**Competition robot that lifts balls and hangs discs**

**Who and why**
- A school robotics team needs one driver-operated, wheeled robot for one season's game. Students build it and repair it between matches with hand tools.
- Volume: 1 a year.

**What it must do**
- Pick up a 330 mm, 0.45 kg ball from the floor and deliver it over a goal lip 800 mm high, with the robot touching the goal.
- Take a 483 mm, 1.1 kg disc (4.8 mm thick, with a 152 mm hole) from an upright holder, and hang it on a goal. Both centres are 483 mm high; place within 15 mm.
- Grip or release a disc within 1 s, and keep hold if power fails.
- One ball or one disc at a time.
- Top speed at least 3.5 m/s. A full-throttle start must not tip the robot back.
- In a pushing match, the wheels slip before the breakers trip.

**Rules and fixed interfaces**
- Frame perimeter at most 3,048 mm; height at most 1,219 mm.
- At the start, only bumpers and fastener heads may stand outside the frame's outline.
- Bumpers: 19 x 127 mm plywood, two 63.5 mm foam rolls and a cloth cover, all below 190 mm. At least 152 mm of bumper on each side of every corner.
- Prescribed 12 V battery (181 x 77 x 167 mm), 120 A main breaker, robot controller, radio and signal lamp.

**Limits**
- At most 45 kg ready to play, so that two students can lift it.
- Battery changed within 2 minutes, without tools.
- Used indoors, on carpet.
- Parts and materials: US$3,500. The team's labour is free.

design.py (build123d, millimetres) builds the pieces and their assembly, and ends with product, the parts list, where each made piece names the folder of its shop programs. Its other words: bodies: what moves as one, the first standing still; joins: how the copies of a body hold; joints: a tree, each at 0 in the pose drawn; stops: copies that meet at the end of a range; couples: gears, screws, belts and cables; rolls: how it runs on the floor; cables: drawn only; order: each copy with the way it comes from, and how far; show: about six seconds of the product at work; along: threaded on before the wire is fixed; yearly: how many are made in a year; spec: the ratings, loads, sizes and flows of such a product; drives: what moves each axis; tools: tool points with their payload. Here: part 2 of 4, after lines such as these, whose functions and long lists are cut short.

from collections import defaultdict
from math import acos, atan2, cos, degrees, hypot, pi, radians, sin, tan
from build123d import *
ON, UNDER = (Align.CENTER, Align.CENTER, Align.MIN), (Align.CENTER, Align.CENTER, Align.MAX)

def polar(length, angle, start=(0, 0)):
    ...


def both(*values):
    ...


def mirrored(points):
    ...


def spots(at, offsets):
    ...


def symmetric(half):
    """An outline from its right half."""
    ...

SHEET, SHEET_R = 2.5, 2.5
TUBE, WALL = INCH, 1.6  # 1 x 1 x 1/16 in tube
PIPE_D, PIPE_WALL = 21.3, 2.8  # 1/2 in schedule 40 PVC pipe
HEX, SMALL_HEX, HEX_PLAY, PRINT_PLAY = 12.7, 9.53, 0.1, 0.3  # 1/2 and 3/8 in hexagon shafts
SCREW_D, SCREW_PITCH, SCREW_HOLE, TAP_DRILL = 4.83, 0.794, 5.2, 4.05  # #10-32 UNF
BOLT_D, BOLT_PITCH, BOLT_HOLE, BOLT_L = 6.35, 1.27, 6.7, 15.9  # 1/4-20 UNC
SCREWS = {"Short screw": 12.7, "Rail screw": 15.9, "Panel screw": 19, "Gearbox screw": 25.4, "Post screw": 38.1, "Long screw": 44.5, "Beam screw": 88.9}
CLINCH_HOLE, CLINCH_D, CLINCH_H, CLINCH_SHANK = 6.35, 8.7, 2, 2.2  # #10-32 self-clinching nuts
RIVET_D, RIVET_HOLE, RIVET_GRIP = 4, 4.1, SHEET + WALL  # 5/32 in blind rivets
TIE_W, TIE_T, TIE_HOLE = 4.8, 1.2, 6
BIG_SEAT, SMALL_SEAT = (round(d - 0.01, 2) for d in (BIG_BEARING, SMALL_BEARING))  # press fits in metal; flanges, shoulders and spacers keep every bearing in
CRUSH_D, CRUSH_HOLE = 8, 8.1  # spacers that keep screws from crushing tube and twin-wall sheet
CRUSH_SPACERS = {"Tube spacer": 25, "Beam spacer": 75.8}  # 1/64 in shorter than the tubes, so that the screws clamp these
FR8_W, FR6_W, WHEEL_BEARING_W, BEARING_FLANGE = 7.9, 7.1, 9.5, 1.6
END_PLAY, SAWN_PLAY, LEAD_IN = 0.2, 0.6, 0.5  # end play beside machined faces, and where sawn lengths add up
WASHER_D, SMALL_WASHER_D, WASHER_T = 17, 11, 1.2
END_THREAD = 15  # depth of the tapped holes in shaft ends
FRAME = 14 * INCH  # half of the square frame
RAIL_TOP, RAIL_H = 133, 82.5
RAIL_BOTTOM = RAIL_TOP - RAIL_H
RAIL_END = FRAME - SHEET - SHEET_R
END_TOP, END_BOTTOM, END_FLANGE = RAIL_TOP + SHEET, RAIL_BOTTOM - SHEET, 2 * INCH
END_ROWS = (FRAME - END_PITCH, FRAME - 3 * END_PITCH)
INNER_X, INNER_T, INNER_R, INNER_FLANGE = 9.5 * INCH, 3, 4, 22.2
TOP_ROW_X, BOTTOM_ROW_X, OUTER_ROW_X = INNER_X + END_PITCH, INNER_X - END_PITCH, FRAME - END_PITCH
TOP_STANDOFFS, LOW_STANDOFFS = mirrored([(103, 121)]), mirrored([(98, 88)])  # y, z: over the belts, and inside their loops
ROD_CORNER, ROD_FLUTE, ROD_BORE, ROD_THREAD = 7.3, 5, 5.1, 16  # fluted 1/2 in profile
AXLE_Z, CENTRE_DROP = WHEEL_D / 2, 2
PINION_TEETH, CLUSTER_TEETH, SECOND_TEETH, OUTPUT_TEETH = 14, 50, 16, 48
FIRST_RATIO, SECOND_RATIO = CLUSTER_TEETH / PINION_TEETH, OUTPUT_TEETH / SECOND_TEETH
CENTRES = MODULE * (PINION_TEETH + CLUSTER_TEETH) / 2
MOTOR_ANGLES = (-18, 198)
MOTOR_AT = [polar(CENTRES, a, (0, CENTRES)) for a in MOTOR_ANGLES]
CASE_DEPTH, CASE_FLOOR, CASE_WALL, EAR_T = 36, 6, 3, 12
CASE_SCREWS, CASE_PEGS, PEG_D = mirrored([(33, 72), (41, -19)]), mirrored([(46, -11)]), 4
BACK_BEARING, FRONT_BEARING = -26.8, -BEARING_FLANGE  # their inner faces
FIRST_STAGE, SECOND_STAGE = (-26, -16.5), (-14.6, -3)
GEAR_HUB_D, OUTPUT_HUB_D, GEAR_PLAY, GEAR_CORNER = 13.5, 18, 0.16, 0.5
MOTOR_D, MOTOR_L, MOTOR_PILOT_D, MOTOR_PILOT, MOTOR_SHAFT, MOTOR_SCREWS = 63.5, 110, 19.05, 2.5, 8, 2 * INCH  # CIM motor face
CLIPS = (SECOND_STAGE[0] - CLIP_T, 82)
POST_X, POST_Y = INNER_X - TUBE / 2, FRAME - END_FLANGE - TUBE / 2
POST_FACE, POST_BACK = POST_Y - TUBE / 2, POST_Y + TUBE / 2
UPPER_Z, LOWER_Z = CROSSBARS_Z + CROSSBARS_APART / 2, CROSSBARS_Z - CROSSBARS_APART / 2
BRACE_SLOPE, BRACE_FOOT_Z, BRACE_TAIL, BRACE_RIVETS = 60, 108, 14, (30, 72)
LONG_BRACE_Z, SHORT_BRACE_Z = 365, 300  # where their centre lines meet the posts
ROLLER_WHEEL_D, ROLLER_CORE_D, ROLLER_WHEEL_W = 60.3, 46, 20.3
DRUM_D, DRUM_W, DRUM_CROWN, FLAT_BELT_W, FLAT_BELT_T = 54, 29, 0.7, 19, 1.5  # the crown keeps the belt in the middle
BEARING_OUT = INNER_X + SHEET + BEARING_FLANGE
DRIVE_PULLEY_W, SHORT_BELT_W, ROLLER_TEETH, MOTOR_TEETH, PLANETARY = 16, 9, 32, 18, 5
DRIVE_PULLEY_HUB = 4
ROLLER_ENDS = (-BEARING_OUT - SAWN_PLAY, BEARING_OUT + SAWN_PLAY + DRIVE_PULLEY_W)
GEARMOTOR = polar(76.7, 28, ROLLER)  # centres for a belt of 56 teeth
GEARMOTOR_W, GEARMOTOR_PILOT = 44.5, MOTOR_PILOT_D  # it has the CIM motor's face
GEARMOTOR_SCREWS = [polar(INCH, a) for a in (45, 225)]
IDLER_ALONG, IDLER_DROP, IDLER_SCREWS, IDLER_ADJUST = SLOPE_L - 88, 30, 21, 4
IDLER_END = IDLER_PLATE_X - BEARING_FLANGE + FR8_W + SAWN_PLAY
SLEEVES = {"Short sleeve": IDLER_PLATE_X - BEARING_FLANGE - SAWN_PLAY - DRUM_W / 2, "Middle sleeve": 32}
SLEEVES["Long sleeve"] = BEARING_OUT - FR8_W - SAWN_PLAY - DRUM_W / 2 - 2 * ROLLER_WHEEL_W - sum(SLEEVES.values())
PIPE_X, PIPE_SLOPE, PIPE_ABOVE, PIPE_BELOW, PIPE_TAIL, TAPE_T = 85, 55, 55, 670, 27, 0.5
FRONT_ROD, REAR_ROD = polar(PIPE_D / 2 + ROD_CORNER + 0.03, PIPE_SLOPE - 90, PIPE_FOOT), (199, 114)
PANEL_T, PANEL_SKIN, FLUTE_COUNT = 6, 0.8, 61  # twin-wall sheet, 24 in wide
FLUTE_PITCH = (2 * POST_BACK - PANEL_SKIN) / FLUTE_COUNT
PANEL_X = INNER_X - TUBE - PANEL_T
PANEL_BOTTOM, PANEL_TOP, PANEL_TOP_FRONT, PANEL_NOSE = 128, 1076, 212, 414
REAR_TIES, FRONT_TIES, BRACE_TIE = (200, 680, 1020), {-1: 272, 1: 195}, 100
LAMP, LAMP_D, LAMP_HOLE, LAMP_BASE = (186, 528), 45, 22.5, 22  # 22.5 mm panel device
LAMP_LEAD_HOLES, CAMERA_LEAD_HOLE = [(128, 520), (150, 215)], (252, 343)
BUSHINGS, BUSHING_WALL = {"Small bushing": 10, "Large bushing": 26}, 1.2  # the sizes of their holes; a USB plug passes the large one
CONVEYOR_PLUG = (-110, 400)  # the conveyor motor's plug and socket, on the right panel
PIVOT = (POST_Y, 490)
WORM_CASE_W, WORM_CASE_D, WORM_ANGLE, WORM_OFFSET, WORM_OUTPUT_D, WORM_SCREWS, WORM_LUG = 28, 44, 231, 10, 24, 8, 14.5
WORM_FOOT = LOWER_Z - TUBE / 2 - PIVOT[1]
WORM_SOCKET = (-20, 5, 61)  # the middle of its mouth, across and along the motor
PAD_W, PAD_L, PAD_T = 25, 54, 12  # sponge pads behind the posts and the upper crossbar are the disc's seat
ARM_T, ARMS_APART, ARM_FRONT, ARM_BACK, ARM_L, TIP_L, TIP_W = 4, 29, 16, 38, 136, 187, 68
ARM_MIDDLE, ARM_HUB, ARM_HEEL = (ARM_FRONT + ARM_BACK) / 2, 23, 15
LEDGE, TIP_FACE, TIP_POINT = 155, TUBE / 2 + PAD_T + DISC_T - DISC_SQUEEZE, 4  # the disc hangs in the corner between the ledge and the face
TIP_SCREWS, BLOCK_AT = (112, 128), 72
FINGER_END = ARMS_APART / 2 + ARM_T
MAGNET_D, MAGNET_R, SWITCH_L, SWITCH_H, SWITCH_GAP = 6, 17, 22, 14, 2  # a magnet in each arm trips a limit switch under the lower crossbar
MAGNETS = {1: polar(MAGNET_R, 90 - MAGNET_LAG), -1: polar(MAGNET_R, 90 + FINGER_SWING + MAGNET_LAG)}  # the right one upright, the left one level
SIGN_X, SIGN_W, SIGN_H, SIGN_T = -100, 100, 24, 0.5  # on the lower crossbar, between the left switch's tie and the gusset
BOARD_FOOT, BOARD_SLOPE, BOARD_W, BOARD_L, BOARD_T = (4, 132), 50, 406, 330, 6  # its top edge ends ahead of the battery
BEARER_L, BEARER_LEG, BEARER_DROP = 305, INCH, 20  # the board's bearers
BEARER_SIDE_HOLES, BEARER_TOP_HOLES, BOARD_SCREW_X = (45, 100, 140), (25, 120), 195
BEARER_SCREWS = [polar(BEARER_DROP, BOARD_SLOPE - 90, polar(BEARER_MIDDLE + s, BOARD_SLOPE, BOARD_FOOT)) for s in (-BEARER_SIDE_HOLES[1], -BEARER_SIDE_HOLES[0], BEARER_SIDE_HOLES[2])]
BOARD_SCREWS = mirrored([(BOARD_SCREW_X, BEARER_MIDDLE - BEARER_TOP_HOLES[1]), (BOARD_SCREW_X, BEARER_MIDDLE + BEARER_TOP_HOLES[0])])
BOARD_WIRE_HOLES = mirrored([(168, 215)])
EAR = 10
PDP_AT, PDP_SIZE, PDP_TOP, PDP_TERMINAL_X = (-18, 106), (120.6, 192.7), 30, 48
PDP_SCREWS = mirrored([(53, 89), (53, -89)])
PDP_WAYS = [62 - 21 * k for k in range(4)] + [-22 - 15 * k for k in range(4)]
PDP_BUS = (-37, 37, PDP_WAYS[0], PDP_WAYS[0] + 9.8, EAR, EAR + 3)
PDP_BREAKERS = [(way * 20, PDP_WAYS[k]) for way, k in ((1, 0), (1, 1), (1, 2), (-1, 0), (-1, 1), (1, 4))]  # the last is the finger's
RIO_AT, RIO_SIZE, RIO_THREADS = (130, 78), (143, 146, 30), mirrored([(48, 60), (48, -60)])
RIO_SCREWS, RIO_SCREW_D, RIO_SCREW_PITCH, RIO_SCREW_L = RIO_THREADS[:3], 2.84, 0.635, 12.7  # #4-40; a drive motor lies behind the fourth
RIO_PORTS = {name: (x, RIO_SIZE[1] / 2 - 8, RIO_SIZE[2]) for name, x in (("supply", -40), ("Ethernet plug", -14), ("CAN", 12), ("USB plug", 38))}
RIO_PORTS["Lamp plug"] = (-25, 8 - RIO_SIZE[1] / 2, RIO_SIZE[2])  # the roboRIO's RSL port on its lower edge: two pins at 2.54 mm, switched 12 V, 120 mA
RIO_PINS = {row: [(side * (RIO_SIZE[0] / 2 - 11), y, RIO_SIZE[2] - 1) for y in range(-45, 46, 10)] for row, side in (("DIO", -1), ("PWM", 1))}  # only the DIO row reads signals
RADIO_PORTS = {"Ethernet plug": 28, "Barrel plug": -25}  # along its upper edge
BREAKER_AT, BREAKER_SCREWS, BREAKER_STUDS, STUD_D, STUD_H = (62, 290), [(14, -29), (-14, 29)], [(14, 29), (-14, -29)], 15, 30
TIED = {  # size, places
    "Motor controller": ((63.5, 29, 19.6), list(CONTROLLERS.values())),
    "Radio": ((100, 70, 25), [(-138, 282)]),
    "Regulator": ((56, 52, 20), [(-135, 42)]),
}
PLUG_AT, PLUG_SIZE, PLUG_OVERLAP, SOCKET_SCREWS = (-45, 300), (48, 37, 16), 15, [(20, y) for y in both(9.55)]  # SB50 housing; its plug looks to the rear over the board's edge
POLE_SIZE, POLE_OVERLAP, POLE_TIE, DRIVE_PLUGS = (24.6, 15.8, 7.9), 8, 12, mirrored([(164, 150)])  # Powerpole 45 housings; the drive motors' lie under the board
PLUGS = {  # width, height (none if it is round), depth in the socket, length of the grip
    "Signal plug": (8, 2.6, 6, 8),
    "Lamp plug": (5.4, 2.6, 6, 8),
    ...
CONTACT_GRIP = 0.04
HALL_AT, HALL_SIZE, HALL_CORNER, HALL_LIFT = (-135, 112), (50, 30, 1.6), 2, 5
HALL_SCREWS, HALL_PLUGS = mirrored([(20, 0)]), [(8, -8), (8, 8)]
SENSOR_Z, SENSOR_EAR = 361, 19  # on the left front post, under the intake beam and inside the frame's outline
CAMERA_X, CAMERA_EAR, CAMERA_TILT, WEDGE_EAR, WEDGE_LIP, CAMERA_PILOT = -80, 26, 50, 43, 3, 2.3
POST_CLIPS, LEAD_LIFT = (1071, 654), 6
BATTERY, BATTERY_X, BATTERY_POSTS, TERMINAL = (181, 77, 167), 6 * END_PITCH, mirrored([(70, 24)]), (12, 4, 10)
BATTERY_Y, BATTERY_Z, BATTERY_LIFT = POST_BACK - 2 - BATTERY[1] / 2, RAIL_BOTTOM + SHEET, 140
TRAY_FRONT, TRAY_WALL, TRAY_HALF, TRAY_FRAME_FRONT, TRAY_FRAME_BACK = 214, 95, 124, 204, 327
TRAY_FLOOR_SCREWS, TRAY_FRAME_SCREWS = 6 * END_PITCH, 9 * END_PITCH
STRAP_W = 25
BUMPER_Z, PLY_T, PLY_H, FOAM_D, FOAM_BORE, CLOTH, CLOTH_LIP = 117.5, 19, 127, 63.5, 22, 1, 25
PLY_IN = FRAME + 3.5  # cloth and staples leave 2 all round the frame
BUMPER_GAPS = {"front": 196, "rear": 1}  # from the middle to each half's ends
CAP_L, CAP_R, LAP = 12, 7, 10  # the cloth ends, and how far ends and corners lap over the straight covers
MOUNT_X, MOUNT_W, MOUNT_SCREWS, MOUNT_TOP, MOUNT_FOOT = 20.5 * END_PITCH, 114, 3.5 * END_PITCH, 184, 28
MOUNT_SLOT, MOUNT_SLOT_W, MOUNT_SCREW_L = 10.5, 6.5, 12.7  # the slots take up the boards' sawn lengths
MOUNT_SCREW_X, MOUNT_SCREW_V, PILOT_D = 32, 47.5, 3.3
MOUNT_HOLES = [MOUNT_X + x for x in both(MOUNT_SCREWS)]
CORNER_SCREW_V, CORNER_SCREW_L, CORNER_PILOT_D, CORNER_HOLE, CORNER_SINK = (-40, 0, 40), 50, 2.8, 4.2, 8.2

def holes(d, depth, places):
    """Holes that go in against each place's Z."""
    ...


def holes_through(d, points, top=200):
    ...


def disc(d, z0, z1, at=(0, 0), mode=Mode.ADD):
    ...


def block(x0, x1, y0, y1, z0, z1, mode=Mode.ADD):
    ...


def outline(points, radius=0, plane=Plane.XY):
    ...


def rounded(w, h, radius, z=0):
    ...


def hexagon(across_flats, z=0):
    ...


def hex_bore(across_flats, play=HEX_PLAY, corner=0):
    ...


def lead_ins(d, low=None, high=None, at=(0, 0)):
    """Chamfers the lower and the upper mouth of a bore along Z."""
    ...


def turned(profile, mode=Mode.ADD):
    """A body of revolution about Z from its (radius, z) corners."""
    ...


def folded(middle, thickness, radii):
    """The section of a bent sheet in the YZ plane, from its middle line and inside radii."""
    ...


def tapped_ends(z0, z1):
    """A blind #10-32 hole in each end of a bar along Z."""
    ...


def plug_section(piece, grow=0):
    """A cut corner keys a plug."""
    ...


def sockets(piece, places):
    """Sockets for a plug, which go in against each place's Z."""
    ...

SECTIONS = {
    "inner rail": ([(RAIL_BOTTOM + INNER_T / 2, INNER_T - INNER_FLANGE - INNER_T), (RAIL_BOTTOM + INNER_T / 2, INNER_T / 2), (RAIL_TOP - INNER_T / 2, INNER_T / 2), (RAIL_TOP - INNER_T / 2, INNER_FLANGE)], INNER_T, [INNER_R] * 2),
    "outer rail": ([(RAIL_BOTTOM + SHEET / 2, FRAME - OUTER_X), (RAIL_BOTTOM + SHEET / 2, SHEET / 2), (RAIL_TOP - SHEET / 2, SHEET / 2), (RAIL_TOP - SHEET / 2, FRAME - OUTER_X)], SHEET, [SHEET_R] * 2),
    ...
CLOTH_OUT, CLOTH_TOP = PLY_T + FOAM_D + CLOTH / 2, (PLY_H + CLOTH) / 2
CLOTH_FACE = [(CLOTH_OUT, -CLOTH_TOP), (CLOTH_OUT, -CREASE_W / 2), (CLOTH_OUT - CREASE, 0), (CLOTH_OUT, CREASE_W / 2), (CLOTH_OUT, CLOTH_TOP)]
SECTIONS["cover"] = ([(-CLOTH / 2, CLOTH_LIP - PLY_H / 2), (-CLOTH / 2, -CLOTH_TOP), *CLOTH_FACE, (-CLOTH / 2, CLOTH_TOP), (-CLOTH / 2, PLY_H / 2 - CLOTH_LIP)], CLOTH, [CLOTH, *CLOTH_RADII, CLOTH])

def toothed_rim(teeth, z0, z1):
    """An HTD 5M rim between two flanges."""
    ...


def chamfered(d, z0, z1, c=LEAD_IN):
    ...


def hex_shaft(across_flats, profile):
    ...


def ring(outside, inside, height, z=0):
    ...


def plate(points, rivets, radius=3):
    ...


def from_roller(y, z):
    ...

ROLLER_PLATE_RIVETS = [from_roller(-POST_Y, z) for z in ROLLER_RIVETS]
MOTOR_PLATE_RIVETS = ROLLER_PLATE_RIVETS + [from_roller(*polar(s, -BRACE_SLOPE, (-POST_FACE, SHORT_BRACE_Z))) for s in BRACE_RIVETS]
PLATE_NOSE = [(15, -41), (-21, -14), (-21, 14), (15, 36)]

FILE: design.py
def make_roller_plate():
    with BuildPart() as cheek:
        plate([*PLATE_NOSE, (25, 36), (40, 9), (40, -41)], ROLLER_PLATE_RIVETS, 5)
        holes_through(BIG_SEAT, [(0, 0)])
    return cheek.part


def make_motor_plate():
    """Carries the roller's right bearing and the gearmotor, and ties the brace to the post."""
    motor = from_roller(*GEARMOTOR)
    with BuildPart() as cheek:
        plate([*PLATE_NOSE, (40, 66), (98, 66), (103, -20), (93, -94), (72, -106)], MOTOR_PLATE_RIVETS, 5)
        holes_through(BIG_SEAT, [(0, 0)])
        holes_through(GEARMOTOR_PILOT + 0.3, [motor])
        holes_through(SCREW_HOLE, [(motor[0] + x, motor[1] + y) for x, y in GEARMOTOR_SCREWS])
    return cheek.part


def make_idler_plate():
    """Its slots run along the rail and set the belt's tension."""
    with BuildPart() as cheek:
        extrude(outline(symmetric([(14, -IDLER_DROP - 23), (36, -12), (36, 12)]), 5), SHEET, dir=(0, 0, 1))
        holes_through(BIG_SEAT, [(0, -IDLER_DROP)])
        with BuildSketch():
            with Locations(mirrored([(IDLER_SCREWS, 0)])):
                SlotCenterToCenter(2 * IDLER_ADJUST, SCREW_HOLE)
        extrude(amount=SHEET, mode=Mode.SUBTRACT)
    return cheek.part


def plain_profile(z0, z1):
    return chamfered(HEX / cos(radians(30)) + 0.2, z0, z1, LEAD_IN + 0.1)


def tapped_shaft(z0, z1):
    with BuildPart() as shaft:
        hex_shaft(HEX, plain_profile(z0, z1))
        tapped_ends(z0, z1)
    return shaft.part


SHAFT_ENDS = {"roller": ROLLER_ENDS, "idler": (-IDLER_END, IDLER_END), "finger": (-FINGER_END, FINGER_END)}


def make_roller_shaft():
    return tapped_shaft(*SHAFT_ENDS["roller"])


def make_idler_shaft():
    return tapped_shaft(*SHAFT_ENDS["idler"])


def make_finger_shaft():
    return tapped_shaft(*SHAFT_ENDS["finger"])


def make_belt_drum():
    """Crowned, and without flanges, which a stretched flat belt would climb."""
    edge, half = DRUM_D / 2 - DRUM_CROWN, DRUM_W / 2
    with BuildPart() as drum:
        with BuildSketch(Plane.XZ):
            with BuildLine():
                Polyline((edge, half), (0, half), (0, -half), (edge, -half))
                ThreePointArc((edge, -half), (DRUM_D / 2, 0), (edge, half))
            make_face()
        revolve(axis=Axis.Z)
        hex_bore(HEX, PRINT_PLAY)
        lead_ins(HEX, *both(DRUM_W / 2))
    return drum.part


def drive_pulley(teeth, lightening=0):
    with BuildPart() as pulley:
        toothed_rim(teeth, DRIVE_PULLEY_HUB, DRIVE_PULLEY_W)
        disc(OUTPUT_HUB_D, 0, DRIVE_PULLEY_HUB)
        hex_bore(HEX, PRINT_PLAY)
        lead_ins(HEX, 0, DRIVE_PULLEY_W)
        if lightening:
            holes_through(lightening, [polar(16, 30 + 60 * k) for k in range(6)])
    return pulley.part


def make_roller_pulley():
    return drive_pulley(ROLLER_TEETH, 7)


def make_motor_pulley():
    return drive_pulley(MOTOR_TEETH)


def pipe(length):
    return ring(PIPE_D, PIPE_D - 2 * PIPE_WALL, length)


def make_short_sleeve():
    return pipe(SLEEVES["Short sleeve"])


def make_middle_sleeve():
    return pipe(SLEEVES["Middle sleeve"])


def make_long_sleeve():
    return pipe(SLEEVES["Long sleeve"])


def make_guide_pipe():
    """Its upper end is cut plumb, ahead of the disc's seat."""
    with BuildPart() as guide:
        disc(PIPE_D, -PIPE_BELOW - PIPE_TAIL, PIPE_ABOVE + PIPE_D)
        disc(PIPE_D - 2 * PIPE_WALL, -PIPE_BELOW - PIPE_TAIL, PIPE_ABOVE + PIPE_D, mode=Mode.SUBTRACT)
        split(bisect_by=Plane((0, 0, PIPE_ABOVE), z_dir=(0, *polar(1, 90 - PIPE_SLOPE))), keep=Keep.BOTTOM)
    return guide.part


def tape(on_crossbar):
    """Tape wound round a guide pipe (along Z) and round what it lies on."""
    with BuildPart() as wrap:
        disc(PIPE_D + 2 * TAPE_T, -20, 20)
        if on_crossbar:
            under = Pos(0, PIPE_D / 2 + 0.03, 0) * Rot(90 - PIPE_SLOPE, 0, 0) * Pos(0, TUBE / 2, -TUBE / 2)
            with Locations(under):
                Box(36, TUBE + 2 * TAPE_T, TUBE + 2 * TAPE_T)
                Box(40, TUBE, TUBE, mode=Mode.SUBTRACT)
        else:
            with Locations(Pos(0, PIPE_D / 2 + ROD_CORNER + 0.03, 0) * Rot(0, 90, 0)):
                Cylinder(ROD_CORNER + TAPE_T, 26)
                Cylinder(ROD_CORNER, 30, mode=Mode.SUBTRACT)
        holes_through(PIPE_D + 0.04, [(0, 0)])
    return wrap.part


def make_roller_wheel():
    with BuildPart() as wheel:
        half = [(0, ROLLER_WHEEL_W / 2), (11, ROLLER_WHEEL_W / 2), (12, 2), (ROLLER_CORE_D / 2 - 3, 2), (ROLLER_CORE_D / 2 - 2, ROLLER_WHEEL_W / 2), (ROLLER_CORE_D / 2, ROLLER_WHEEL_W / 2)]
        turned(half + [(r, -z) for r, z in reversed(half)])
        hex_bore(HEX)
    return wheel.part


def make_roller_tyre():
    with BuildPart() as tyre:
        turned([(ROLLER_CORE_D / 2, -ROLLER_WHEEL_W / 2), *chamfered(ROLLER_WHEEL_D, -ROLLER_WHEEL_W / 2, ROLLER_WHEEL_W / 2, 1), (ROLLER_CORE_D / 2, ROLLER_WHEEL_W / 2)])
    return tyre.part


def make_conveyor_gearmotor():
    with BuildPart() as motor:
        extrude(rounded(GEARMOTOR_W, GEARMOTOR_W, 4, -40), 40)
        turned([(0, -97), (6.5, -97), (6.5, -93), (17, -93), (19.25, -91), (19.25, -40), (0, -40)])
        disc(GEARMOTOR_PILOT, 0, SHEET)
        holes(15.1, 15, [(0, 0, SHEET)])
        holes(SCREW_D, 12, [(x, y, 0) for x, y in GEARMOTOR_SCREWS])
    return motor.part


GEARMOTOR_SHOULDER = BEARING_OUT + SAWN_PLAY - INNER_X


def make_conveyor_gearmotor_output():
    with BuildPart() as shaft:
        disc(15, SHEET - 14.9, GEARMOTOR_SHOULDER)
        extrude(hexagon(HEX, GEARMOTOR_SHOULDER), DRIVE_PULLEY_W)
        holes(SCREW_D, END_THREAD, [(0, 0, GEARMOTOR_SHOULDER + DRIVE_PULLEY_W)])
    return shaft.part


# ================================================================ side panels; X is the robot's y and Y its z
PANEL_OUTLINE = [(POST_BACK, PANEL_BOTTOM), (POST_BACK, 505), (272, 505), (272, 625), (POST_BACK, 625), (POST_BACK, PANEL_TOP), (PANEL_TOP_FRONT, PANEL_TOP), (-POST_BACK, PANEL_NOSE),
                 (-POST_BACK, PANEL_BOTTOM), (-74, PANEL_BOTTOM), (-46, 162), (46, 162), (74, PANEL_BOTTOM)]
FLUTES = [(k - FLUTE_COUNT // 2) * FLUTE_PITCH for k in range(FLUTE_COUNT)]
BRACE_TIE_AT = polar(BRACE_TIE, -BRACE_SLOPE, (-POST_FACE, LONG_BRACE_Z))


def side_panel(side):
    """Twin-wall sheet with upright flutes."""
    with BuildSketch(Plane.XZ) as section:
        with Locations((0, PANEL_T / 2)):
            Rectangle(2 * POST_BACK, PANEL_T)
        with Locations([(x, PANEL_T / 2) for x in FLUTES]):
            Rectangle(FLUTE_PITCH - PANEL_SKIN, PANEL_T - 2 * PANEL_SKIN, mode=Mode.SUBTRACT)
    extrude(section.sketch, PANEL_TOP + 10, dir=(0, 1, 0))
    extrude(outline(PANEL_OUTLINE, 4), PANEL_T, dir=(0, 0, 1), mode=Mode.INTERSECT)
    beside = POST_FACE - TIE_T / 2
    holes_through(TIE_HOLE, [(beside, z) for z in REAR_TIES] + [(-beside, FRONT_TIES[side])])
    holes_through(CRUSH_HOLE, BEARER_SCREWS)


def make_left_panel():
    with BuildPart() as panel:
        side_panel(-1)
        holes_through(TIE_HOLE, [polar(r, 90 - BRACE_SLOPE, BRACE_TIE_AT) for r in both((TUBE + TIE_T) / 2)])
        holes_through(BUSHINGS["Small bushing"], LAMP_LEAD_HOLES)
        holes_through(BUSHINGS["Large bushing"], [CAMERA_LEAD_HOLE])
        holes_through(LAMP_HOLE, [LAMP])
    return panel.part


def make_right_panel():
    with BuildPart() as panel:
        side_panel(1)
        holes_through(TIE_HOLE, spots(CONVEYOR_PLUG, [(POLE_TIE, y) for y in both((POLE_SIZE[1] + TIE_T) / 2)]))
        with BuildSketch():
            with Locations(GEARMOTOR):
                RectangleRounded(GEARMOTOR_W + 6, GEARMOTOR_W + 6, 5)
        extrude(amount=PANEL_T, mode=Mode.SUBTRACT)
    return panel.part


def tie(w, h, width=TIE_W):
    """A cable tie or strap, drawn tight round w x h; its head lies on +X."""
    with BuildPart() as band:
        extrude(rounded(w + 2 * TIE_T, h + 2 * TIE_T, TIE_T), width / 2, both=True)
        Box(w, h, width, mode=Mode.SUBTRACT)
        block(w / 2 + TIE_T, w / 2 + TIE_T + 4, -3, 3, -width / 2 - 1, width / 2 + 1)
    return band.part


# ================================================================ disc finger; X points to the rear and Y up, from the pivot
def make_finger_arm():
    """The pad on its front edge stops it upright, and its tail stops it level. Upright, its heel lies just inside the disc's hole, so the disc can't jump off the tip."""
    stop = TUBE / 2
    front = [(-44, -stop), (-24, -stop), (-24, 8), (-10, 24), (ARM_FRONT, 26), (ARM_FRONT, 96), (stop, 102), (stop, ARM_L)]
    back = [(ARM_BACK, ARM_L), (ARM_BACK, ARM_HEEL), (ARM_HUB, ARM_HEEL), (ARM_HUB, -6), (12, -20), (-44, -26)]
    with BuildPart() as arm:
        extrude(outline(front + back, 3), ARM_T, dir=(0, 0, 1))
        hex_bore(HEX)
        holes_through(SCREW_HOLE, [(ARM_MIDDLE, y) for y in (BLOCK_AT, *TIP_SCREWS)])
        holes_through(MAGNET_D + 0.2, MAGNETS.values())
    return arm.part


def make_finger_block():
    with BuildPart() as stay:
        extrude(rounded(ARM_BACK - ARM_FRONT, 24, 3), ARMS_APART)
        holes_through(SCREW_HOLE, [(0, 0)])
    return stay.part


def make_finger_tip():
    """An arrowhead that finds the disc's hole. The disc rides on its ledge, and upright its face presses the disc on the pads. Z points forward from its back."""
    thick, face, base = ARM_BACK - ARM_FRONT, ARM_BACK - TIP_FACE, ARM_L + 0.3
    with BuildPart() as tip:
        with BuildSketch():
            with BuildLine():
                Polyline((-TIP_W / 2, base + 3), (-TIP_W / 2, base), (-ARMS_APART / 2, base), (-ARMS_APART / 2, 104), (ARMS_APART / 2, 104), (ARMS_APART / 2, base), (TIP_W / 2, base), (TIP_W / 2, base + 3))
                for way in (-1, 1):
                    ThreePointArc((way * TIP_W / 2, base + 3), (way * 22, 162), (way * 7, TIP_L - 4))
                ThreePointArc((-7, TIP_L - 4), (0, TIP_L), (7, TIP_L - 4))
            make_face()
        extrude(amount=thick)
        block(-TIP_W, TIP_W, LEDGE, TIP_L + 1, face, thick, Mode.SUBTRACT)
        extrude(outline([(LEDGE + 5, 0), (TIP_L + 1, 0), (TIP_L + 1, face - TIP_POINT)], plane=Plane.YZ), TIP_W, both=True, mode=Mode.SUBTRACT)
        extrude(outline(symmetric([(16, base + 4), (11, LEDGE - 3)]), 2), thick, dir=(0, 0, 1), mode=Mode.SUBTRACT)
        holes(SCREW_HOLE, TIP_W, [Plane((TIP_W / 2, y, thick / 2), z_dir=(1, 0, 0)) for y in TIP_SCREWS])
    return tip.part


WORM = Rot(0, 0, WORM_ANGLE) * Pos(0, -WORM_OFFSET, 0) * Rot(0, 90, 0)


WORM_PLUG = Pos(*WORM_SOCKET)
WORM_THREADS = [(TUBE / 2, LOWER_Z - PIVOT[1], z) for z in both(WORM_SCREWS)]


def make_finger_gearmotor():
    """Its foot lies under the lower crossbar and its lug behind it; the screws come from the front."""
    with BuildPart() as case:
        disc(WORM_CASE_D, -WORM_CASE_W / 2, WORM_CASE_W / 2)
        block(-TUBE / 2, TUBE / 2, 0, WORM_FOOT, -WORM_CASE_W / 2, WORM_CASE_W / 2)
        block(TUBE / 2, TUBE / 2 + WORM_LUG, ARM_HEEL, WORM_FOOT + TUBE - 2, -WORM_CASE_W / 2, WORM_CASE_W / 2)
        with Locations(WORM):
            Cylinder(13, 27, align=ON)
        holes_through(WORM_OUTPUT_D + 0.1, [(0, 0)])
        holes(SCREW_D, WORM_LUG, [Plane(at, z_dir=(-1, 0, 0)) for at in WORM_THREADS])
    return case.part


def make_finger_motor_socket():
    x, y, z = WORM_SOCKET
    with BuildPart() as shell:
        block(x - 6.5, x + 10, y - 5.5, y + 5.5, z - 16, z)
        disc(27, 0, z, mode=Mode.SUBTRACT)
        sockets("Finger motor plug", [WORM_PLUG])
    return shell.part


def make_limit_switch():
    """Its end at z = 0 senses a magnet; Y is up."""
    with BuildPart() as switch:
        block(-TUBE / 2, TUBE / 2, -SWITCH_H, 0, 0, SWITCH_L)
    return switch.part


def make_magnet():
    with BuildPart() as magnet:
        disc(MAGNET_D, 0, ARM_T)
    return magnet.part


def make_disc_pad():
    with BuildPart() as pad:
        Box(PAD_W, PAD_L, PAD_T, align=ON)
    return pad.part


def make_warning_sign():
    with BuildPart() as sign:
        extrude(rounded(SIGN_W, SIGN_H, 2), SIGN_T)
    return sign.part


def make_finger_motor_can():
    with BuildPart() as can:
        turned([(0, 27), (13.5, 27), (13.5, 82), (12, 85), (6, 85), (5, 92), (0, 92)])
    return can.part


# ================================================================ electronics
SOCKET_HOLES = spots(PLUG_AT, [(y, -x) for x, y in SOCKET_SCREWS])


def make_electronics_board():
    with BuildPart() as board:
        with BuildSketch(Plane.XY.offset(-BOARD_T)):
            with Locations((0, BOARD_L / 2)):
                RectangleRounded(BOARD_W, BOARD_L, 8)
        extrude(amount=BOARD_T)
        holes_through(SCREW_HOLE, BOARD_SCREWS + spots(PDP_AT, PDP_SCREWS) + spots(BREAKER_AT, BREAKER_SCREWS))
        holes_through(3.4, spots(RIO_AT, RIO_SCREWS) + spots(HALL_AT, HALL_SCREWS) + SOCKET_HOLES)
        holes_through(TIE_HOLE, [(x + dx, y + POLE_TIE) for x, y in DRIVE_PLUGS for dx in both((POLE_SIZE[1] + TIE_T) / 2)])
        holes_through(TIE_HOLE, [(x, y + dy) for size, places in TIED.values() for x, y in places for dy in both((size[1] + TIE_T) / 2)])
        holes_through(BUSHINGS["Large bushing"], BOARD_WIRE_HOLES)
    return board.part


def make_board_bearer():
    """Both ends are alike, so one piece serves both sides."""
    with BuildPart() as bearer:
        extrude(folded(*SECTIONS["bearer"]), BEARER_L / 2, both=True)
        holes(SCREW_HOLE, SHEET, [(x, PANEL_X - BOARD_SCREW_X, SHEET) for x in both(*BEARER_TOP_HOLES)])
        holes(SCREW_HOLE, SHEET, [Plane((x, SHEET, BEARER_DROP - BOARD_T), z_dir=(0, 1, 0)) for x in both(*BEARER_SIDE_HOLES)])
    return bearer.part


def make_distribution_panel():
    with BuildPart() as panel:
        extrude(rounded(*PDP_SIZE, 7), EAR)
        block(-36, 36, -PDP_SIZE[1] / 2 + 2, 74, EAR, 22)
        block(-26, 26, 74, PDP_SIZE[1] / 2, EAR, 34)
        for way in (-1, 1):
            for k, y in enumerate(PDP_WAYS):
                block(way * 37, way * 59, y - (9.8 if k < 4 else 6.8), y, EAR, PDP_TOP)
        for x, y in PDP_BREAKERS:
            for dx in both(6):
                block(x + dx - 3.2, x + dx + 3.2, y - 0.4 + CONTACT_GRIP / 2, y + 0.4 - CONTACT_GRIP / 2, 14, 22, Mode.SUBTRACT)
        block(*PDP_BUS, Mode.SUBTRACT)
        holes_through(SCREW_HOLE, PDP_SCREWS)
    return panel.part


def make_plus_terminals():
    """The lever terminals on the plus side of each way, on their bus bar."""
    with BuildPart() as rows:
        block(*PDP_BUS)
        for way in (-1, 1):
            block(way * 36.2, way * 37, PDP_WAYS[-1], PDP_WAYS[0] + 9.8, EAR, EAR + 3)
            for k, y in enumerate(PDP_WAYS):
                block(way * 37, way * 59, y, y + (9.8 if k < 4 else 6.8), EAR, PDP_TOP)
    return rows.part


def make_branch_breaker():
    with BuildPart() as breaker:
        extrude(rounded(28, 9, 1.5), 20)
        for dx in both(6):
            block(dx - 3.2, dx + 3.2, -0.4, 0.4, -8, 0)
    return breaker.part


def make_robot_controller():
    w, h, t = RIO_SIZE
    with BuildPart() as rio:
        extrude(rounded(w, h, 10), t - 8)
        extrude(rounded(w - 44, h - 30, 6, t - 8), 8)
        for pins in RIO_PINS.values():
            with Locations((pins[0][0], 0, t - 8)):
                Box(12, 98, 7, align=ON)
            sockets("Signal plug", [Pos(*at) for at in pins])
        for name, at in RIO_PORTS.items():
            with Locations(at):
                Box(16, 12, 8, align=UNDER)
            if name in PLUGS:
                sockets(name, [Pos(*at)])
        holes(RIO_SCREW_D, 8, [(x, y, 8) for x, y in RIO_THREADS])
    return rio.part


def make_status_light():
    with BuildPart() as light:
        disc(9, 0, 2)
    return light.part


def make_main_breaker():
    with BuildPart() as breaker:
        extrude(rounded(48, 73, 5), EAR)
        extrude(rounded(48, 40, 4, EAR), 24)
        extrude(rounded(46, 13, 6, EAR + 24), 6)
        for at in BREAKER_STUDS:
            disc(STUD_D, EAR, STUD_H, at)
        holes_through(SCREW_HOLE, BREAKER_SCREWS)
    return breaker.part


def make_stop_button():
    with BuildPart() as button:
        extrude(rounded(9, 7, 2), 6)
    return button.part

def make_motor_controller():
    w, h, t = TIED["Motor controller"][0]
    with BuildPart() as controller:
        extrude(rounded(w, h, 4), t)
        with Locations([(x, 0, t) for x in both(8, 13, 18)]):
            Box(2.5, h, 3, align=UNDER, mode=Mode.SUBTRACT)
    return controller.part


def radio_port(piece):
    w, h, t = TIED["Radio"][0]
    return Pos(RADIO_PORTS[piece], h / 2, t / 2) * Rot(-90, 0, 0)


def make_radio():
    w, h, t = TIED["Radio"][0]
    with BuildPart() as radio:
        extrude(rounded(w, h, 10), t)
        for piece in RADIO_PORTS:
            sockets(piece, [radio_port(piece)])
    return radio.part


def make_regulator():
    w, h, t = TIED["Regulator"][0]
    with BuildPart() as regulator:
        extrude(rounded(w, h, 4), t)
        with Locations([(x, y, t) for x in both(w / 2 - 7) for y in range(-18, 19, 6)]):
            Box(6, 3, 2, align=UNDER, mode=Mode.SUBTRACT)
    return regulator.part


def lapped_housing(size, overlap, lead_d):
    """Two alike housings lap, one turned over, and fit no other way. Two leads enter the end on +X."""
    length, w, t = size
    block(-overlap / 2, length - overlap / 2, -w / 2, w / 2, -t / 2, t / 2)
    block(-overlap / 2, overlap / 2, -w / 2, w / 2, 0, t / 2, Mode.SUBTRACT)
    holes(lead_d + 0.5, lead_d, [Plane((length - overlap / 2, y, 0), z_dir=(1, 0, 0)) for y in both(lead_d)])


def make_plug_housing():
    """The socket is screwed down, and the plug pulls off with the battery."""
    with BuildPart() as housing:
        lapped_housing(PLUG_SIZE, PLUG_OVERLAP, 8)
        holes_through(3.6, SOCKET_SCREWS)
    return housing.part


def make_motor_plug_housing():
    """The socket is tied down, and the plug pulls off with the motor."""
    with BuildPart() as housing:
        lapped_housing(POLE_SIZE, POLE_OVERLAP, 4)
    return housing.part


def plug(piece):
    """Its grip bears on z = 0."""
    w, h, depth, grip = PLUGS[piece]
    with BuildPart() as body:
        extrude(plug_section(piece, CONTACT_GRIP / 2), -depth)
        extrude(plug_section(piece, 1.5), grip)
    return body.part


def unit_tie(piece):
    w, h, t = TIED[piece][0]
    return tie(t + BOARD_T, h)


def make_hall_board():
    """Turns the current of the finger motor's Hall sensor into a logic signal."""
    with BuildPart() as board:
        extrude(rounded(*HALL_SIZE[:2], HALL_CORNER), HALL_SIZE[2])
        holes_through(3.2, HALL_SCREWS)
    return board.part


def make_lamp_base():
    with BuildPart() as base:
        turned([(0, -38), (9, -38), (9, -18), (11, -18), (11, 0), (LAMP_D / 2, 0), (LAMP_D / 2, LAMP_BASE), (19, LAMP_BASE), (19, LAMP_BASE - 6), (0, LAMP_BASE - 6)])
    return base.part


def make_lamp_lens():
    with BuildPart() as lens:
        turned([(0, -6), (19, -6), (19, 0), (LAMP_D / 2, 0), (LAMP_D / 2 - 2, 26), (0, 26)])
        fillet(lens.edges().filter_by(GeomType.CIRCLE).sort_by(Axis.Z)[-1], 8)
    return lens.part


def make_range_sensor():
    """Looks ahead, over the ball, at the goal's wall."""
    with BuildPart() as sensor:
        turned([(0, 0), (11, 0), (11, 11), (9.5, 13), (7, 13), (7, 12), (0, 12)])
        extrude(rounded(2 * SENSOR_EAR + 10, 10, 4), SHEET)
        holes_through(RIVET_HOLE, mirrored([(SENSOR_EAR, 0)]))
    return sensor.part


def make_camera():
    """The driver's camera sees from 15 to 85 degrees below level: the finger's tip, and the goal from 2.5 m away."""
    with BuildPart() as camera:
        extrude(rounded(2 * CAMERA_EAR + 12, 12, 4), SHEET)
        extrude(rounded(40, 20, 5), 16)
        disc(14, 16, 22)
        holes_through(3.2, mirrored([(CAMERA_EAR, 0)]))
    return camera.part


WEDGE_RISE = TUBE * tan(radians(CAMERA_TILT))
WEDGE_FACE = Pos(0, 0, WEDGE_LIP + WEDGE_RISE / 2) * Rot(CAMERA_TILT, 0, 0)


def make_camera_wedge():
    """Tilts the camera down, behind the top crossbar."""
    side = [(-TUBE / 2, 0), (TUBE / 2, 0), (TUBE / 2, WEDGE_LIP + WEDGE_RISE), (-TUBE / 2, WEDGE_LIP)]
    with BuildPart() as wedge:
        extrude(rounded(2 * WEDGE_EAR + 16, TUBE, 4), SHEET)
        extrude(outline(side, plane=Plane.YZ), CAMERA_EAR + 6, both=True)
        holes_through(RIVET_HOLE, mirrored([(WEDGE_EAR, 0)]))
        holes(CAMERA_PILOT, 9, [WEDGE_FACE * Pos(x, 0, 0) for x in both(CAMERA_EAR)])
    return wedge.part


def make_cable_clip():
    """Leads run along Y under its hook."""
    with BuildPart() as clip:
        extrude(rounded(TUBE - 1, TUBE - 1, 2), 1.5)
        block(-7.5, 7.5, -5, 5, 1.5, LEAD_LIFT + 4)
        block(-6, 6, -5, 5, 1.5, LEAD_LIFT + 2.7, Mode.SUBTRACT)
        block(6, 7.5, -5, 5, 1.5, 2.7, Mode.SUBTRACT)
    return clip.part


def bushing(piece):
    """Snaps into a sheet of 6; its flange bears on z = 0."""
    r, catch = BUSHINGS[piece] / 2 - 0.05, -PANEL_T - 0.1
    with BuildPart() as bush:
        turned([(r - BUSHING_WALL, 1.5), (r + 1.5, 1.5), (r + 1.5, 0), (r, 0), (r, catch), (r + 0.45, catch), (r - 0.4, catch - 2.5), (r - BUSHING_WALL, catch - 2.5)])
        with PolarLocations(r, 6):
            Box(4, 1, PANEL_T + 3, align=UNDER, mode=Mode.SUBTRACT)
    return bush.part


def boot(round_stud):
    """Stretches 6% over a terminal whose top is z = 0; the lead leaves through its roof."""
    grip = 0.94
    with BuildPart() as cap:
        turned([(0, -10), (8.7, -10), (8.7, 0), (7, 2.5), (0, 2.5)])
        if round_stud:
            disc(grip * STUD_D, -10, 0, mode=Mode.SUBTRACT)
        else:
            Box(grip * TERMINAL[0], grip * TERMINAL[1], 10, align=UNDER, mode=Mode.SUBTRACT)
        disc(10, 0, 3, mode=Mode.SUBTRACT)
    return cap.part


# ================================================================ battery
def make_battery():
    with BuildPart() as battery:
        extrude(rounded(*BATTERY[:2], 4), BATTERY[2])
        with Locations([(*at, BATTERY[2]) for at in BATTERY_POSTS]):
            Box(*TERMINAL, align=ON)
    return battery.part


def make_battery_floor():
    """A hat section that plugs into the rear rail like a side rail; its walls carry the battery. X is the robot's y."""
    with BuildPart() as floor:
        extrude(Pos(TRAY_FRONT, 0, 0) * folded(*SECTIONS["battery floor"]), RAIL_END - TRAY_FRONT, dir=(1, 0, 0))
        holes_through(SCREW_HOLE, [(END_ROWS[0], y) for y in both(TRAY_FLOOR_SCREWS)] + [(END_ROWS[1], y) for y in both(TRAY_FRAME_SCREWS)])
        holes_through(36, [(BATTERY_Y, y) for y in both(55)])
        with BuildSketch(Plane.XY.offset(RAIL_BOTTOM)):
            with Locations([(BATTERY_Y + x, 0) for x in both((BATTERY[1] + TIE_T) / 2)]):
                RectangleRounded(3.5, STRAP_W + 1, 0.5)
        extrude(amount=SHEET, mode=Mode.SUBTRACT)
    return floor.part


def make_battery_frame():
    """Holds the battery at half its height. X starts at the battery's middle, and Y is the robot's."""
    inside, front = BATTERY[0] / 2 + 1.5, BATTERY_Y - BATTERY[1] / 2 - 2
    with BuildPart() as frame:
        extrude(outline(symmetric([(TRAY_HALF, TRAY_FRAME_FRONT), (TRAY_HALF, TRAY_FRAME_BACK), (inside, TRAY_FRAME_BACK), (inside, front)]), 4), SHEET, dir=(0, 0, 1))
        holes_through(SCREW_HOLE, mirrored([(TRAY_FRAME_SCREWS, END_ROWS[1])]))
    return frame.part


# ================================================================ bumper; X runs along a board, Y outward from its inside, Z up from its middle
PLY_SECTION = [(1.5, -PLY_H / 2), (PLY_T, -PLY_H / 2), (PLY_T, PLY_H / 2), (1.5, PLY_H / 2), (0, PLY_H / 2 - 1.5), (0, 1.5 - PLY_H / 2)]
BOARD_SPANS = {"side": (-PLY_IN - PLY_T, PLY_IN + PLY_T)} | {end: (gap + CAP_R, PLY_IN) for end, gap in BUMPER_GAPS.items()}
COVER_SPANS = {"side": (-PLY_IN, PLY_IN)} | {end: (gap + CAP_L, PLY_IN) for end, gap in BUMPER_GAPS.items()}
MOUNT_SPOTS = {end: [(MOUNT_X + x, v) for x in both(MOUNT_SCREW_X) for v in both(MOUNT_SCREW_V)] for end in BUMPER_GAPS}  # above and below, so that one piece serves both halves
MOUNT_SPOTS["side"] = [(x, v) for x in both(MOUNT_SCREW_X) for v in both(MOUNT_SCREW_V - SHEET)]


def bumper_board(which):
    x0, x1 = BOARD_SPANS[which]
    extrude(outline(PLY_SECTION, plane=Plane.YZ.offset(x0)), x1 - x0, dir=(1, 0, 0))
    holes(PILOT_D, PLY_T, [Plane((x, 0, v), z_dir=(0, -1, 0)) for x, v in MOUNT_SPOTS[which]])
    if which != "side":
        holes(CORNER_PILOT_D, CORNER_SCREW_L - PLY_T + 1, [Plane((x1, PLY_T / 2, v), z_dir=(1, 0, 0)) for v in CORNER_SCREW_V])


def make_side_board():
    with BuildPart() as board:
        bumper_board("side")
        with Locations([Plane((x, PLY_T, v), z_dir=(0, 1, 0)) for x in both(PLY_IN + PLY_T / 2) for v in CORNER_SCREW_V]):
            CounterSinkHole(CORNER_HOLE / 2, CORNER_SINK / 2, counter_sink_angle=90)
    return board.part


def make_rear_board():
    with BuildPart() as board:
        bumper_board("rear")
    return board.part


def make_front_board():
    with BuildPart() as board:
        bumper_board("front")
    return board.part


def make_foam_roll():
    """One hollow roll runs from the middle of the rear, round two corners, to the opening; the boards' corners press into it."""
    reach, bend = PLY_IN + PLY_T + FOAM_D / 2, PLY_T + FOAM_D / 2
    with BuildPart() as roll:
        with BuildLine() as path:
            FilletPolyline((BOARD_SPANS["rear"][0] + 1, reach), (reach, reach), (reach, -reach), (BOARD_SPANS["front"][0], -reach), radius=bend)
        with BuildSketch(Plane(path.line @ 0, z_dir=(1, 0, 0))):
            Circle(FOAM_D / 2 - 0.01)
            Circle(FOAM_BORE / 2, mode=Mode.SUBTRACT)
        sweep(path=path.line)
        Box(2 * (PLY_IN + PLY_T), 2 * (PLY_IN + PLY_T), PLY_H, mode=Mode.SUBTRACT)
    return roll.part


def cover(which):
    """Cloth over the rolls, turned in over both edges of the board; its wrinkles are left off."""
    x0, x1 = COVER_SPANS[which]
    with BuildPart() as cloth:
        extrude(Pos(x0, 0, 0) * folded(*SECTIONS["cover"]), x1 - x0, dir=(1, 0, 0))
        if which == "side":
            for way in (-1, 1):
                block(way * (PLY_IN - 1.2), way * PLY_IN, -5, CLOTH, -PLY_H, PLY_H, Mode.SUBTRACT)
        else:
            block(x0, x0 + LAP, -5, CLOTH, -PLY_H, PLY_H, Mode.SUBTRACT)
        holes(SCREW_HOLE, CLOTH, [Plane((x, 0, v), z_dir=(0, 1, 0)) for x, v in MOUNT_SPOTS[which]])
    return cloth.part


def make_side_cover():
    return cover("side")


def make_rear_cover():
    return cover("rear")


def make_front_cover():
    return cover("front")


def pad_section(grow, inside, plane):
    """The padded section, grown by so much, from its straight inner edge outward."""
    u, v = PLY_T + FOAM_D + grow, PLY_H / 2 + grow
    with BuildSketch(plane) as section:
        with BuildLine():
            FilletPolyline((inside, -v), (u, -v), (u, v), (inside, v), radius=FOAM_D / 2 + grow)
            Line((inside, v), (inside, -v))
        make_face()
    return section.sketch


def make_corner_cover():
    """It laps over both straight covers; its pleats are left off."""
    face = [(u + CLOTH, v + CLOTH * (abs(v) == CLOTH_TOP) * (1 if v > 0 else -1)) for u, v in CLOTH_FACE]
    section = folded([(0, face[0][1]), *face, (0, face[-1][1])], CLOTH, [FOAM_D / 2 + CLOTH, CLOTH, CLOTH, CLOTH, FOAM_D / 2 + CLOTH])
    with BuildPart() as cloth:
        revolve(Rot(0, 0, -90) * section, Axis.Z, 90)
        extrude(section, LAP, dir=(-1, 0, 0))
        extrude(Rot(0, 0, -90) * section, LAP, dir=(0, -1, 0))
    return cloth.part


def pad_end(grow, z0=-LAP):
    """The pad's end with the straight cover on it, grown by so much."""
    with BuildPart() as pad:
        extrude(pad_section(CLOTH + grow, -grow, Plane.XY.offset(z0)), CAP_L - CLOTH + grow - z0, dir=(0, 0, 1))
        fillet(pad.edges().group_by(Axis.Z)[-1], CAP_R - CLOTH + grow)
    return pad.part


def make_end_cover():
    with BuildPart() as cloth:
        add(pad_end(CLOTH))
        add(pad_end(0), mode=Mode.SUBTRACT)
    return cloth.part


def make_bumper_bracket():
    with BuildPart() as bracket:
        extrude(folded(*SECTIONS["bumper bracket"]), MOUNT_W / 2, both=True)
        holes(SCREW_HOLE, SHEET, MOUNT_WOOD_SCREWS)
        with BuildSketch():
            with Locations(MOUNT_FOOT_SCREWS):
                SlotOverall(MOUNT_SLOT, MOUNT_SLOT_W, rotation=90)
        extrude(amount=SHEET, mode=Mode.SUBTRACT)
    return bracket.part


MOUNT_FOOT_SCREWS = mirrored([(MOUNT_SCREWS, PLY_IN - CLOTH - END_ROWS[0])])
MOUNT_WOOD_SCREWS = [Pos(x, SHEET, BUMPER_Z + MOUNT_SCREW_V - END_TOP) * Rot(-90, 0, 0) for x in both(MOUNT_SCREW_X)]


# ================================================================ fasteners; a head bears on z = 0
def cap_screw(length):
    with BuildPart() as screw:
        turned([(0, -length), (SCREW_D / 2 - 0.4, -length), (SCREW_D / 2, 0.4 - length), (SCREW_D / 2, 0), (3.95, 0), (3.95, 4.4), (3.55, 4.8), (0, 4.8)])
        extrude(hexagon(4, 2), 3, mode=Mode.SUBTRACT)
    return screw.part


def button_screw(d, length, head_d, head_h):
    with BuildPart() as screw:
        turned([(0, -length), (d / 2, -length), (d / 2, 0), (head_d / 2, 0), (head_d / 2, 0.3 * head_h), (0.3 * head_d, head_h), (0, head_h)])
        extrude(hexagon(0.6 * d, 0.3 * head_h), head_h, mode=Mode.SUBTRACT)
    return screw.part


def hex_bolt(d, length, across_flats, head_h):
    with BuildPart() as bolt:
        extrude(hexagon(across_flats), head_h)
        disc(d, -length, 0)
    return bolt.part


def washer_head_screw(length, washer_d):
    with BuildPart() as screw:
        turned([(0, -length), (SCREW_D / 2 - 0.6, -length), (SCREW_D / 2, 2 - length), (SCREW_D / 2, 0), (washer_d / 2, 0), (washer_d / 2, 0.8), (0, 0.8)])
        extrude(hexagon(7.9), 3.6)
    return screw.part


def make_clinch_nut():
    """Its body bears on z = 0, and its shank lies in the sheet below."""
    with BuildPart() as nut:
        disc(CLINCH_D, 0, CLINCH_H)
        disc(CLINCH_HOLE + 0.04, -CLINCH_SHANK, 0)
        holes_through(SCREW_D, [(0, 0)])
    return nut.part


def locknut(d, across_flats, height):
    with BuildPart() as nut:
        extrude(hexagon(across_flats), 0.7 * height)
        disc(0.95 * across_flats, 0, height)
        holes_through(d, [(0, 0)])
    return nut.part


def make_blind_rivet():
    with BuildPart() as rivet:
        turned([(1.1, 1.2), (2.4, 1.2), (4, 0.3), (4, 0), (RIVET_D / 2, 0), (RIVET_D / 2, -RIVET_GRIP), (2.8, -RIVET_GRIP), (2.8, -RIVET_GRIP - 1.5), (1.8, -RIVET_GRIP - 3), (1.1, -RIVET_GRIP - 3)])
    return rivet.part


def make_wood_screw():
    with BuildPart() as screw:
        turned([(0, -CORNER_SCREW_L), (2, 4 - CORNER_SCREW_L), (2, -2), (4, 0), (0, 0)])
    return screw.part


def make_staple():
    with BuildPart() as staple:
        block(-5, 5, -0.6, 0.6, 0, 0.5)
        for way in (-1, 1):
            block(way * 4.5, way * 5, -0.6, 0.6, -10, 0)
    return staple.part


# ================================================================ where each copy goes, in the order of assembly
PLACES, BODIES, JOINS, ORDER, JOINTS, COUPLES, DRIVES, WHEELS = defaultdict(list), {"frame": []}, [], [], [], [], [], []
SIDES = {-1: "left", 1: "right"}
UP, DOWN, FRONT, REAR = (0, 0, 1), (0, 0, -1), (0, -1, 0), (0, 1, 0)
FLIP = Rot(180, 0, 0)


def across(x, y, z, way=1, turn=0):
    """Z along the robot's x, Y up."""
    return Plane((x, y, z), x_dir=(0, way, 0), z_dir=(way, 0, 0)).location * Rot(0, 0, turn)


def fore(x, y, z, way):
    """Z along the robot's y, Y up."""
    return Plane((x, y, z), x_dir=(-way, 0, 0), z_dir=(0, way, 0)).location


def sloped(x, at, angle):
    """Z up a slope toward the rear, Y under it."""
    return Pos(x, *at) * Rot(angle - 90, 0, 0)


def axis_of(place, way=1):
    return tuple(round(way * v, 6) + 0.0 for v in place.z_axis.direction)


def copies(piece, places, body="frame"):
    names = []
    for place in places if isinstance(places, list) else [places]:
        PLACES[piece].append(place)
        names.append(f"{piece}-{len(PLACES[piece])}")
    BODIES.setdefault(body, []).extend(names)
    return names


def step(names, way, travel, steps=ORDER, then=()):
    """then: the further moves of a way that isn't straight, from the piece's place outward."""
    steps.append({"put": names} | ({"path": [[v * travel for v in way], *then]} if then else {"from": way, "travel": travel}))
    return names


def put(piece, places, way, travel=40, body="frame", steps=ORDER, then=()):
    return step(copies(piece, places, body), way, travel, steps, then)


def group(name, steps, way, travel, into=ORDER, then=()):
    """What is built on the bench, and then goes in as one."""
    into.append({"group": name, "steps": steps})
    step([f"@{name}"], way, travel, into, then)


def wind(piece, places, how="wound", steps=ORDER):
    names = copies(piece, places)
    steps.extend({"put": [name], "in_place": how} for name in names)
    return names


def drive_in(piece, places, travel, body="frame", steps=ORDER, then=()):
    """Fasteners go in along their own axes."""
    ways = defaultdict(list)
    for place in places:
        ways[axis_of(place)].append(place)
    return [name for way, alike in ways.items() for name in put(piece, alike, way, travel, body, steps, then)]


def screw(piece, places, grip=0, body="frame", steps=ORDER, then=(), nut_then=()):
    """Cap screws, with locknuts if a grip is given."""
    drive_in(piece, places, SCREWS[piece] + 2, body, steps, then)
    if grip:
        drive_in("Locknut", [p * Pos(0, 0, -grip) * FLIP for p in places], SCREWS[piece] - grip + 1, body, steps, nut_then)


def tube_screw(piece, places, beyond=0, spacer="Tube spacer", width=TUBE):
    """Screws through a tube. Washer and spacer go on the screw first, and ride in on it. beyond: what lies between tube and nut."""
    for place in places:
        steps, length = [], SCREWS[piece]
        [name] = put(piece, place * Pos(0, 0, WASHER_T), axis_of(place), steps=steps)
        put("Washer", place, axis_of(place, -1), length, steps=steps)
        put(spacer, place * Pos(0, 0, -(width + CRUSH_SPACERS[spacer]) / 2), axis_of(place, -1), length, steps=steps)
        group(f"{name} with its spacer", steps, axis_of(place), length + 2)
    if beyond:
        drive_in("Locknut", [p * Pos(0, 0, -TUBE - beyond) * FLIP for p in places], SCREWS[piece] - TUBE - beyond)


def rivet(place, points, z=SHEET):
    return drive_in("Blind rivet", [place * Pos(x, y, z) for x, y in points], 12)


def join(first, others, how):
    JOINS.extend([first, other, how] for other in others)


def clinch(rail, points, z, steps):
    """Nuts pressed into a top flange from below, for the bumper's screws."""
    join(rail, drive_in("Clinch nut", [Pos(*at, z) * FLIP for at in points], 10, steps=steps), "press")


def plug_in(unit, piece, places, steps=ORDER):
    join(unit, drive_in(piece, places, PLUGS[piece][2] + 5, steps=steps), "press")


def bearing(kind, place, way, outer_body, inner_body, seat, steps=ORDER, travel=12):
    outer, inner = copies(f"{kind} outer ring", place, outer_body) + copies(f"{kind} inner ring", place, inner_body)
    step([outer, inner], way, travel, steps)
    join(outer, [seat], "press")
    return inner


def hinge(name, at, axis=(1, 0, 0), **more):
    JOINTS.append({"name": name, "type": "hinge", "on": "frame", "moves": name, "at": tuple(at.position), "axis": axis, **more})


def end_screw(place, body):
    """Only keeps a stack on its shaft: the hexagon carries the torque, and a nylon patch locks the screw."""
    drive_in("End washer", [place], 10, body)
    screw("Short screw", [place * Pos(0, 0, WASHER_T)], body=body)


OUTPUT_TURN = 180 / OUTPUT_TEETH  # a gap of the output gear faces the cluster pinion's tooth
DRIVE_RATIO = FIRST_RATIO * SECOND_RATIO


def build_gearbox(side):
    """One drive unit on its inner rail, built on the bench."""
    name, out, inward, steps = SIDES[side], (side, 0, 0), (-side, 0, 0), []
    output, cluster = f"{name} drive", f"{name} cluster"
    at = across(side * INNER_X, 0, AXLE_Z, side)
    on_output, on_cluster = at * Rot(0, 0, OUTPUT_TURN), at * Pos(0, CENTRES, 0)
    [case] = put("Gearbox housing", at, out, steps=steps)
    for place, body in ((on_output, output), (on_cluster, cluster)):
        bearing("Small bearing", place * Pos(0, 0, BACK_BEARING - BEARING_FLANGE) * FLIP, out, "frame", body, case, steps, 40)
    hinge(output, at)
    hinge(cluster, on_cluster)
    pinions, motors = [], []
    for k, (angle, (x, y)) in enumerate(zip(MOTOR_ANGLES, MOTOR_AT), 1):
        rotor, face = f"{name} motor {k}", at * Pos(x, y, -CASE_DEPTH)
        phase = Rot(0, 0, angle + 180 + angle * FIRST_RATIO + 180 / PINION_TEETH)
        motors.append(step(copies("Drive motor", face) + copies("Drive motor rotor", face * phase, rotor), inward, 40, steps))
        screw("Short screw", [face * Pos(0, dy, CASE_FLOOR) for dy in both(MOTOR_SCREWS / 2)], steps=steps)
        put("Key", face * phase, tuple((face * phase).x_axis.direction), 3, rotor, steps)
        pinions.append((rotor, *put("Motor pinion", at * Pos(x, y, 0) * phase, out, 35, rotor, steps)))
        [lock] = put("Push-on ring", at * Pos(x, y, FIRST_STAGE[1]), out, 20, rotor, steps)
        join(lock, [motors[-1][1]], "press")
        hinge(rotor, face)
    put("Cluster shaft", on_cluster, out, 40, cluster, steps)
    [big] = put("Cluster gear", on_cluster, out, 40, cluster, steps)
    [small] = put("Cluster pinion", on_cluster, out, 25, cluster, steps)
    shaft_steps = []
    put("Output shaft", on_output, out, 40, output, shaft_steps)
    put("Clip", on_output * Pos(0, 0, CLIPS[0]), tuple(-on_output.x_axis.direction), 20, output, shaft_steps)
    group(f"{name} output shaft", shaft_steps, out, 40, steps)
    [gear] = put("Output gear", on_output, out, 115, output, steps)
    rail_steps = []
    [rail] = put("Inner rail", across(side * INNER_X, 0, 0, side), out, steps=rail_steps)
    bearing("Hex bearing", on_output, inward, "frame", output, rail, rail_steps)
    bearing("Small bearing", on_cluster, inward, "frame", cluster, rail, rail_steps)
    group(f"{name} inner rail", rail_steps, out, 105, steps)
    screw("Gearbox screw", [at * Pos(x, y, -EAR_T) * FLIP for x, y in CASE_SCREWS], EAR_T + INNER_T, steps=steps)
    group(f"{name} drive unit", steps, FRONT, 60)
    COUPLES.append({"follows": cluster, "drive": output, "ratio": -SECOND_RATIO, "between": [small, gear]})
    COUPLES.extend({"follows": rotor, "drive": cluster, "ratio": -FIRST_RATIO, "between": [pinion, big]} for rotor, pinion in pinions)
    # two CIM motors: 0.7 N m each on a 40 A breaker, 2.4 N m at stall, 5330 rpm unloaded; the gears pass 90%. The drive names the first of the two
    DRIVES.append({"joint": output, "by": motors[0], "rated": round(2 * 0.7 * DRIVE_RATIO * 0.9, 1), "peak": round(2 * 2.4 * DRIVE_RATIO * 0.9), "speed": round(5330 * 6 / DRIVE_RATIO)})


def bolt_rail_end(x_top, x_bottom, end, thickness):
    screw("Rail screw", [Pos(x_top, end * END_ROWS[1], END_TOP)], SHEET + thickness)
    from_middle = [(-x_bottom / 5, 0, 0), (0, -60 * end, 0)] if abs(x_bottom) < INNER_X else ()
    screw("Rail screw", [Pos(x_bottom, end * END_ROWS[0], END_BOTTOM) * FLIP], SHEET + thickness, nut_then=from_middle)


def brace_place(side, end, top_z):
    return Pos(side * POST_X, end * POST_FACE, top_z) * Rot(0, 0, 90 + 90 * end) * Rot(-90 - BRACE_SLOPE, 0, 0)


def bolt_rod(at):
    drive_in("Standoff bolt", [across(side * (INNER_X + INNER_T), *at, side) for side in SIDES], BOLT_L + 2)


def bolt_standoffs(x, way):
    drive_in("Standoff bolt", [across(x, *at, way) for at in LOW_STANDOFFS], BOLT_L + 2)
    screw("Short screw", [across(x, *at, way) for at in TOP_STANDOFFS])


def build_chassis():
    middle, steps = (END_TOP + END_BOTTOM) / 2, []
    [rail] = put("Rear rail", fore(-FRAME, FRAME, middle, -1), UP, steps=steps)
    clinch(rail, [(x, END_ROWS[0]) for x in both(*MOUNT_HOLES)], RAIL_TOP, steps)
    group("rear rail", steps, UP, 40)
    for side in SIDES:
        build_gearbox(side)
        bolt_rail_end(side * TOP_ROW_X, side * BOTTOM_ROW_X, 1, INNER_T)
    put("Cross rod", across(-INNER_X, *FRONT_ROD, turn=PIPE_SLOPE + 90), FRONT, 250)
    bolt_rod(FRONT_ROD)
    for side in SIDES:
        steps = []
        [stub] = put("Front stub", fore(side * FRAME, -FRAME, middle, 1) * Rot(0, 0, 0 if side > 0 else 180), UP, steps=steps)
        clinch(stub, [(side * x, -END_ROWS[0]) for x in MOUNT_HOLES], RAIL_TOP, steps)
        group(f"{SIDES[side]} front stub", steps, FRONT, 60)
        bolt_rail_end(side * TOP_ROW_X, side * BOTTOM_ROW_X, -1, INNER_T)
        for piece, points in (("Standoff", LOW_STANDOFFS), ("Top standoff", TOP_STANDOFFS)):
            put(piece, [across(side * (INNER_X + INNER_T), *at, side) for at in points], (side, 0, 0))
        bolt_standoffs(side * INNER_X, -side)
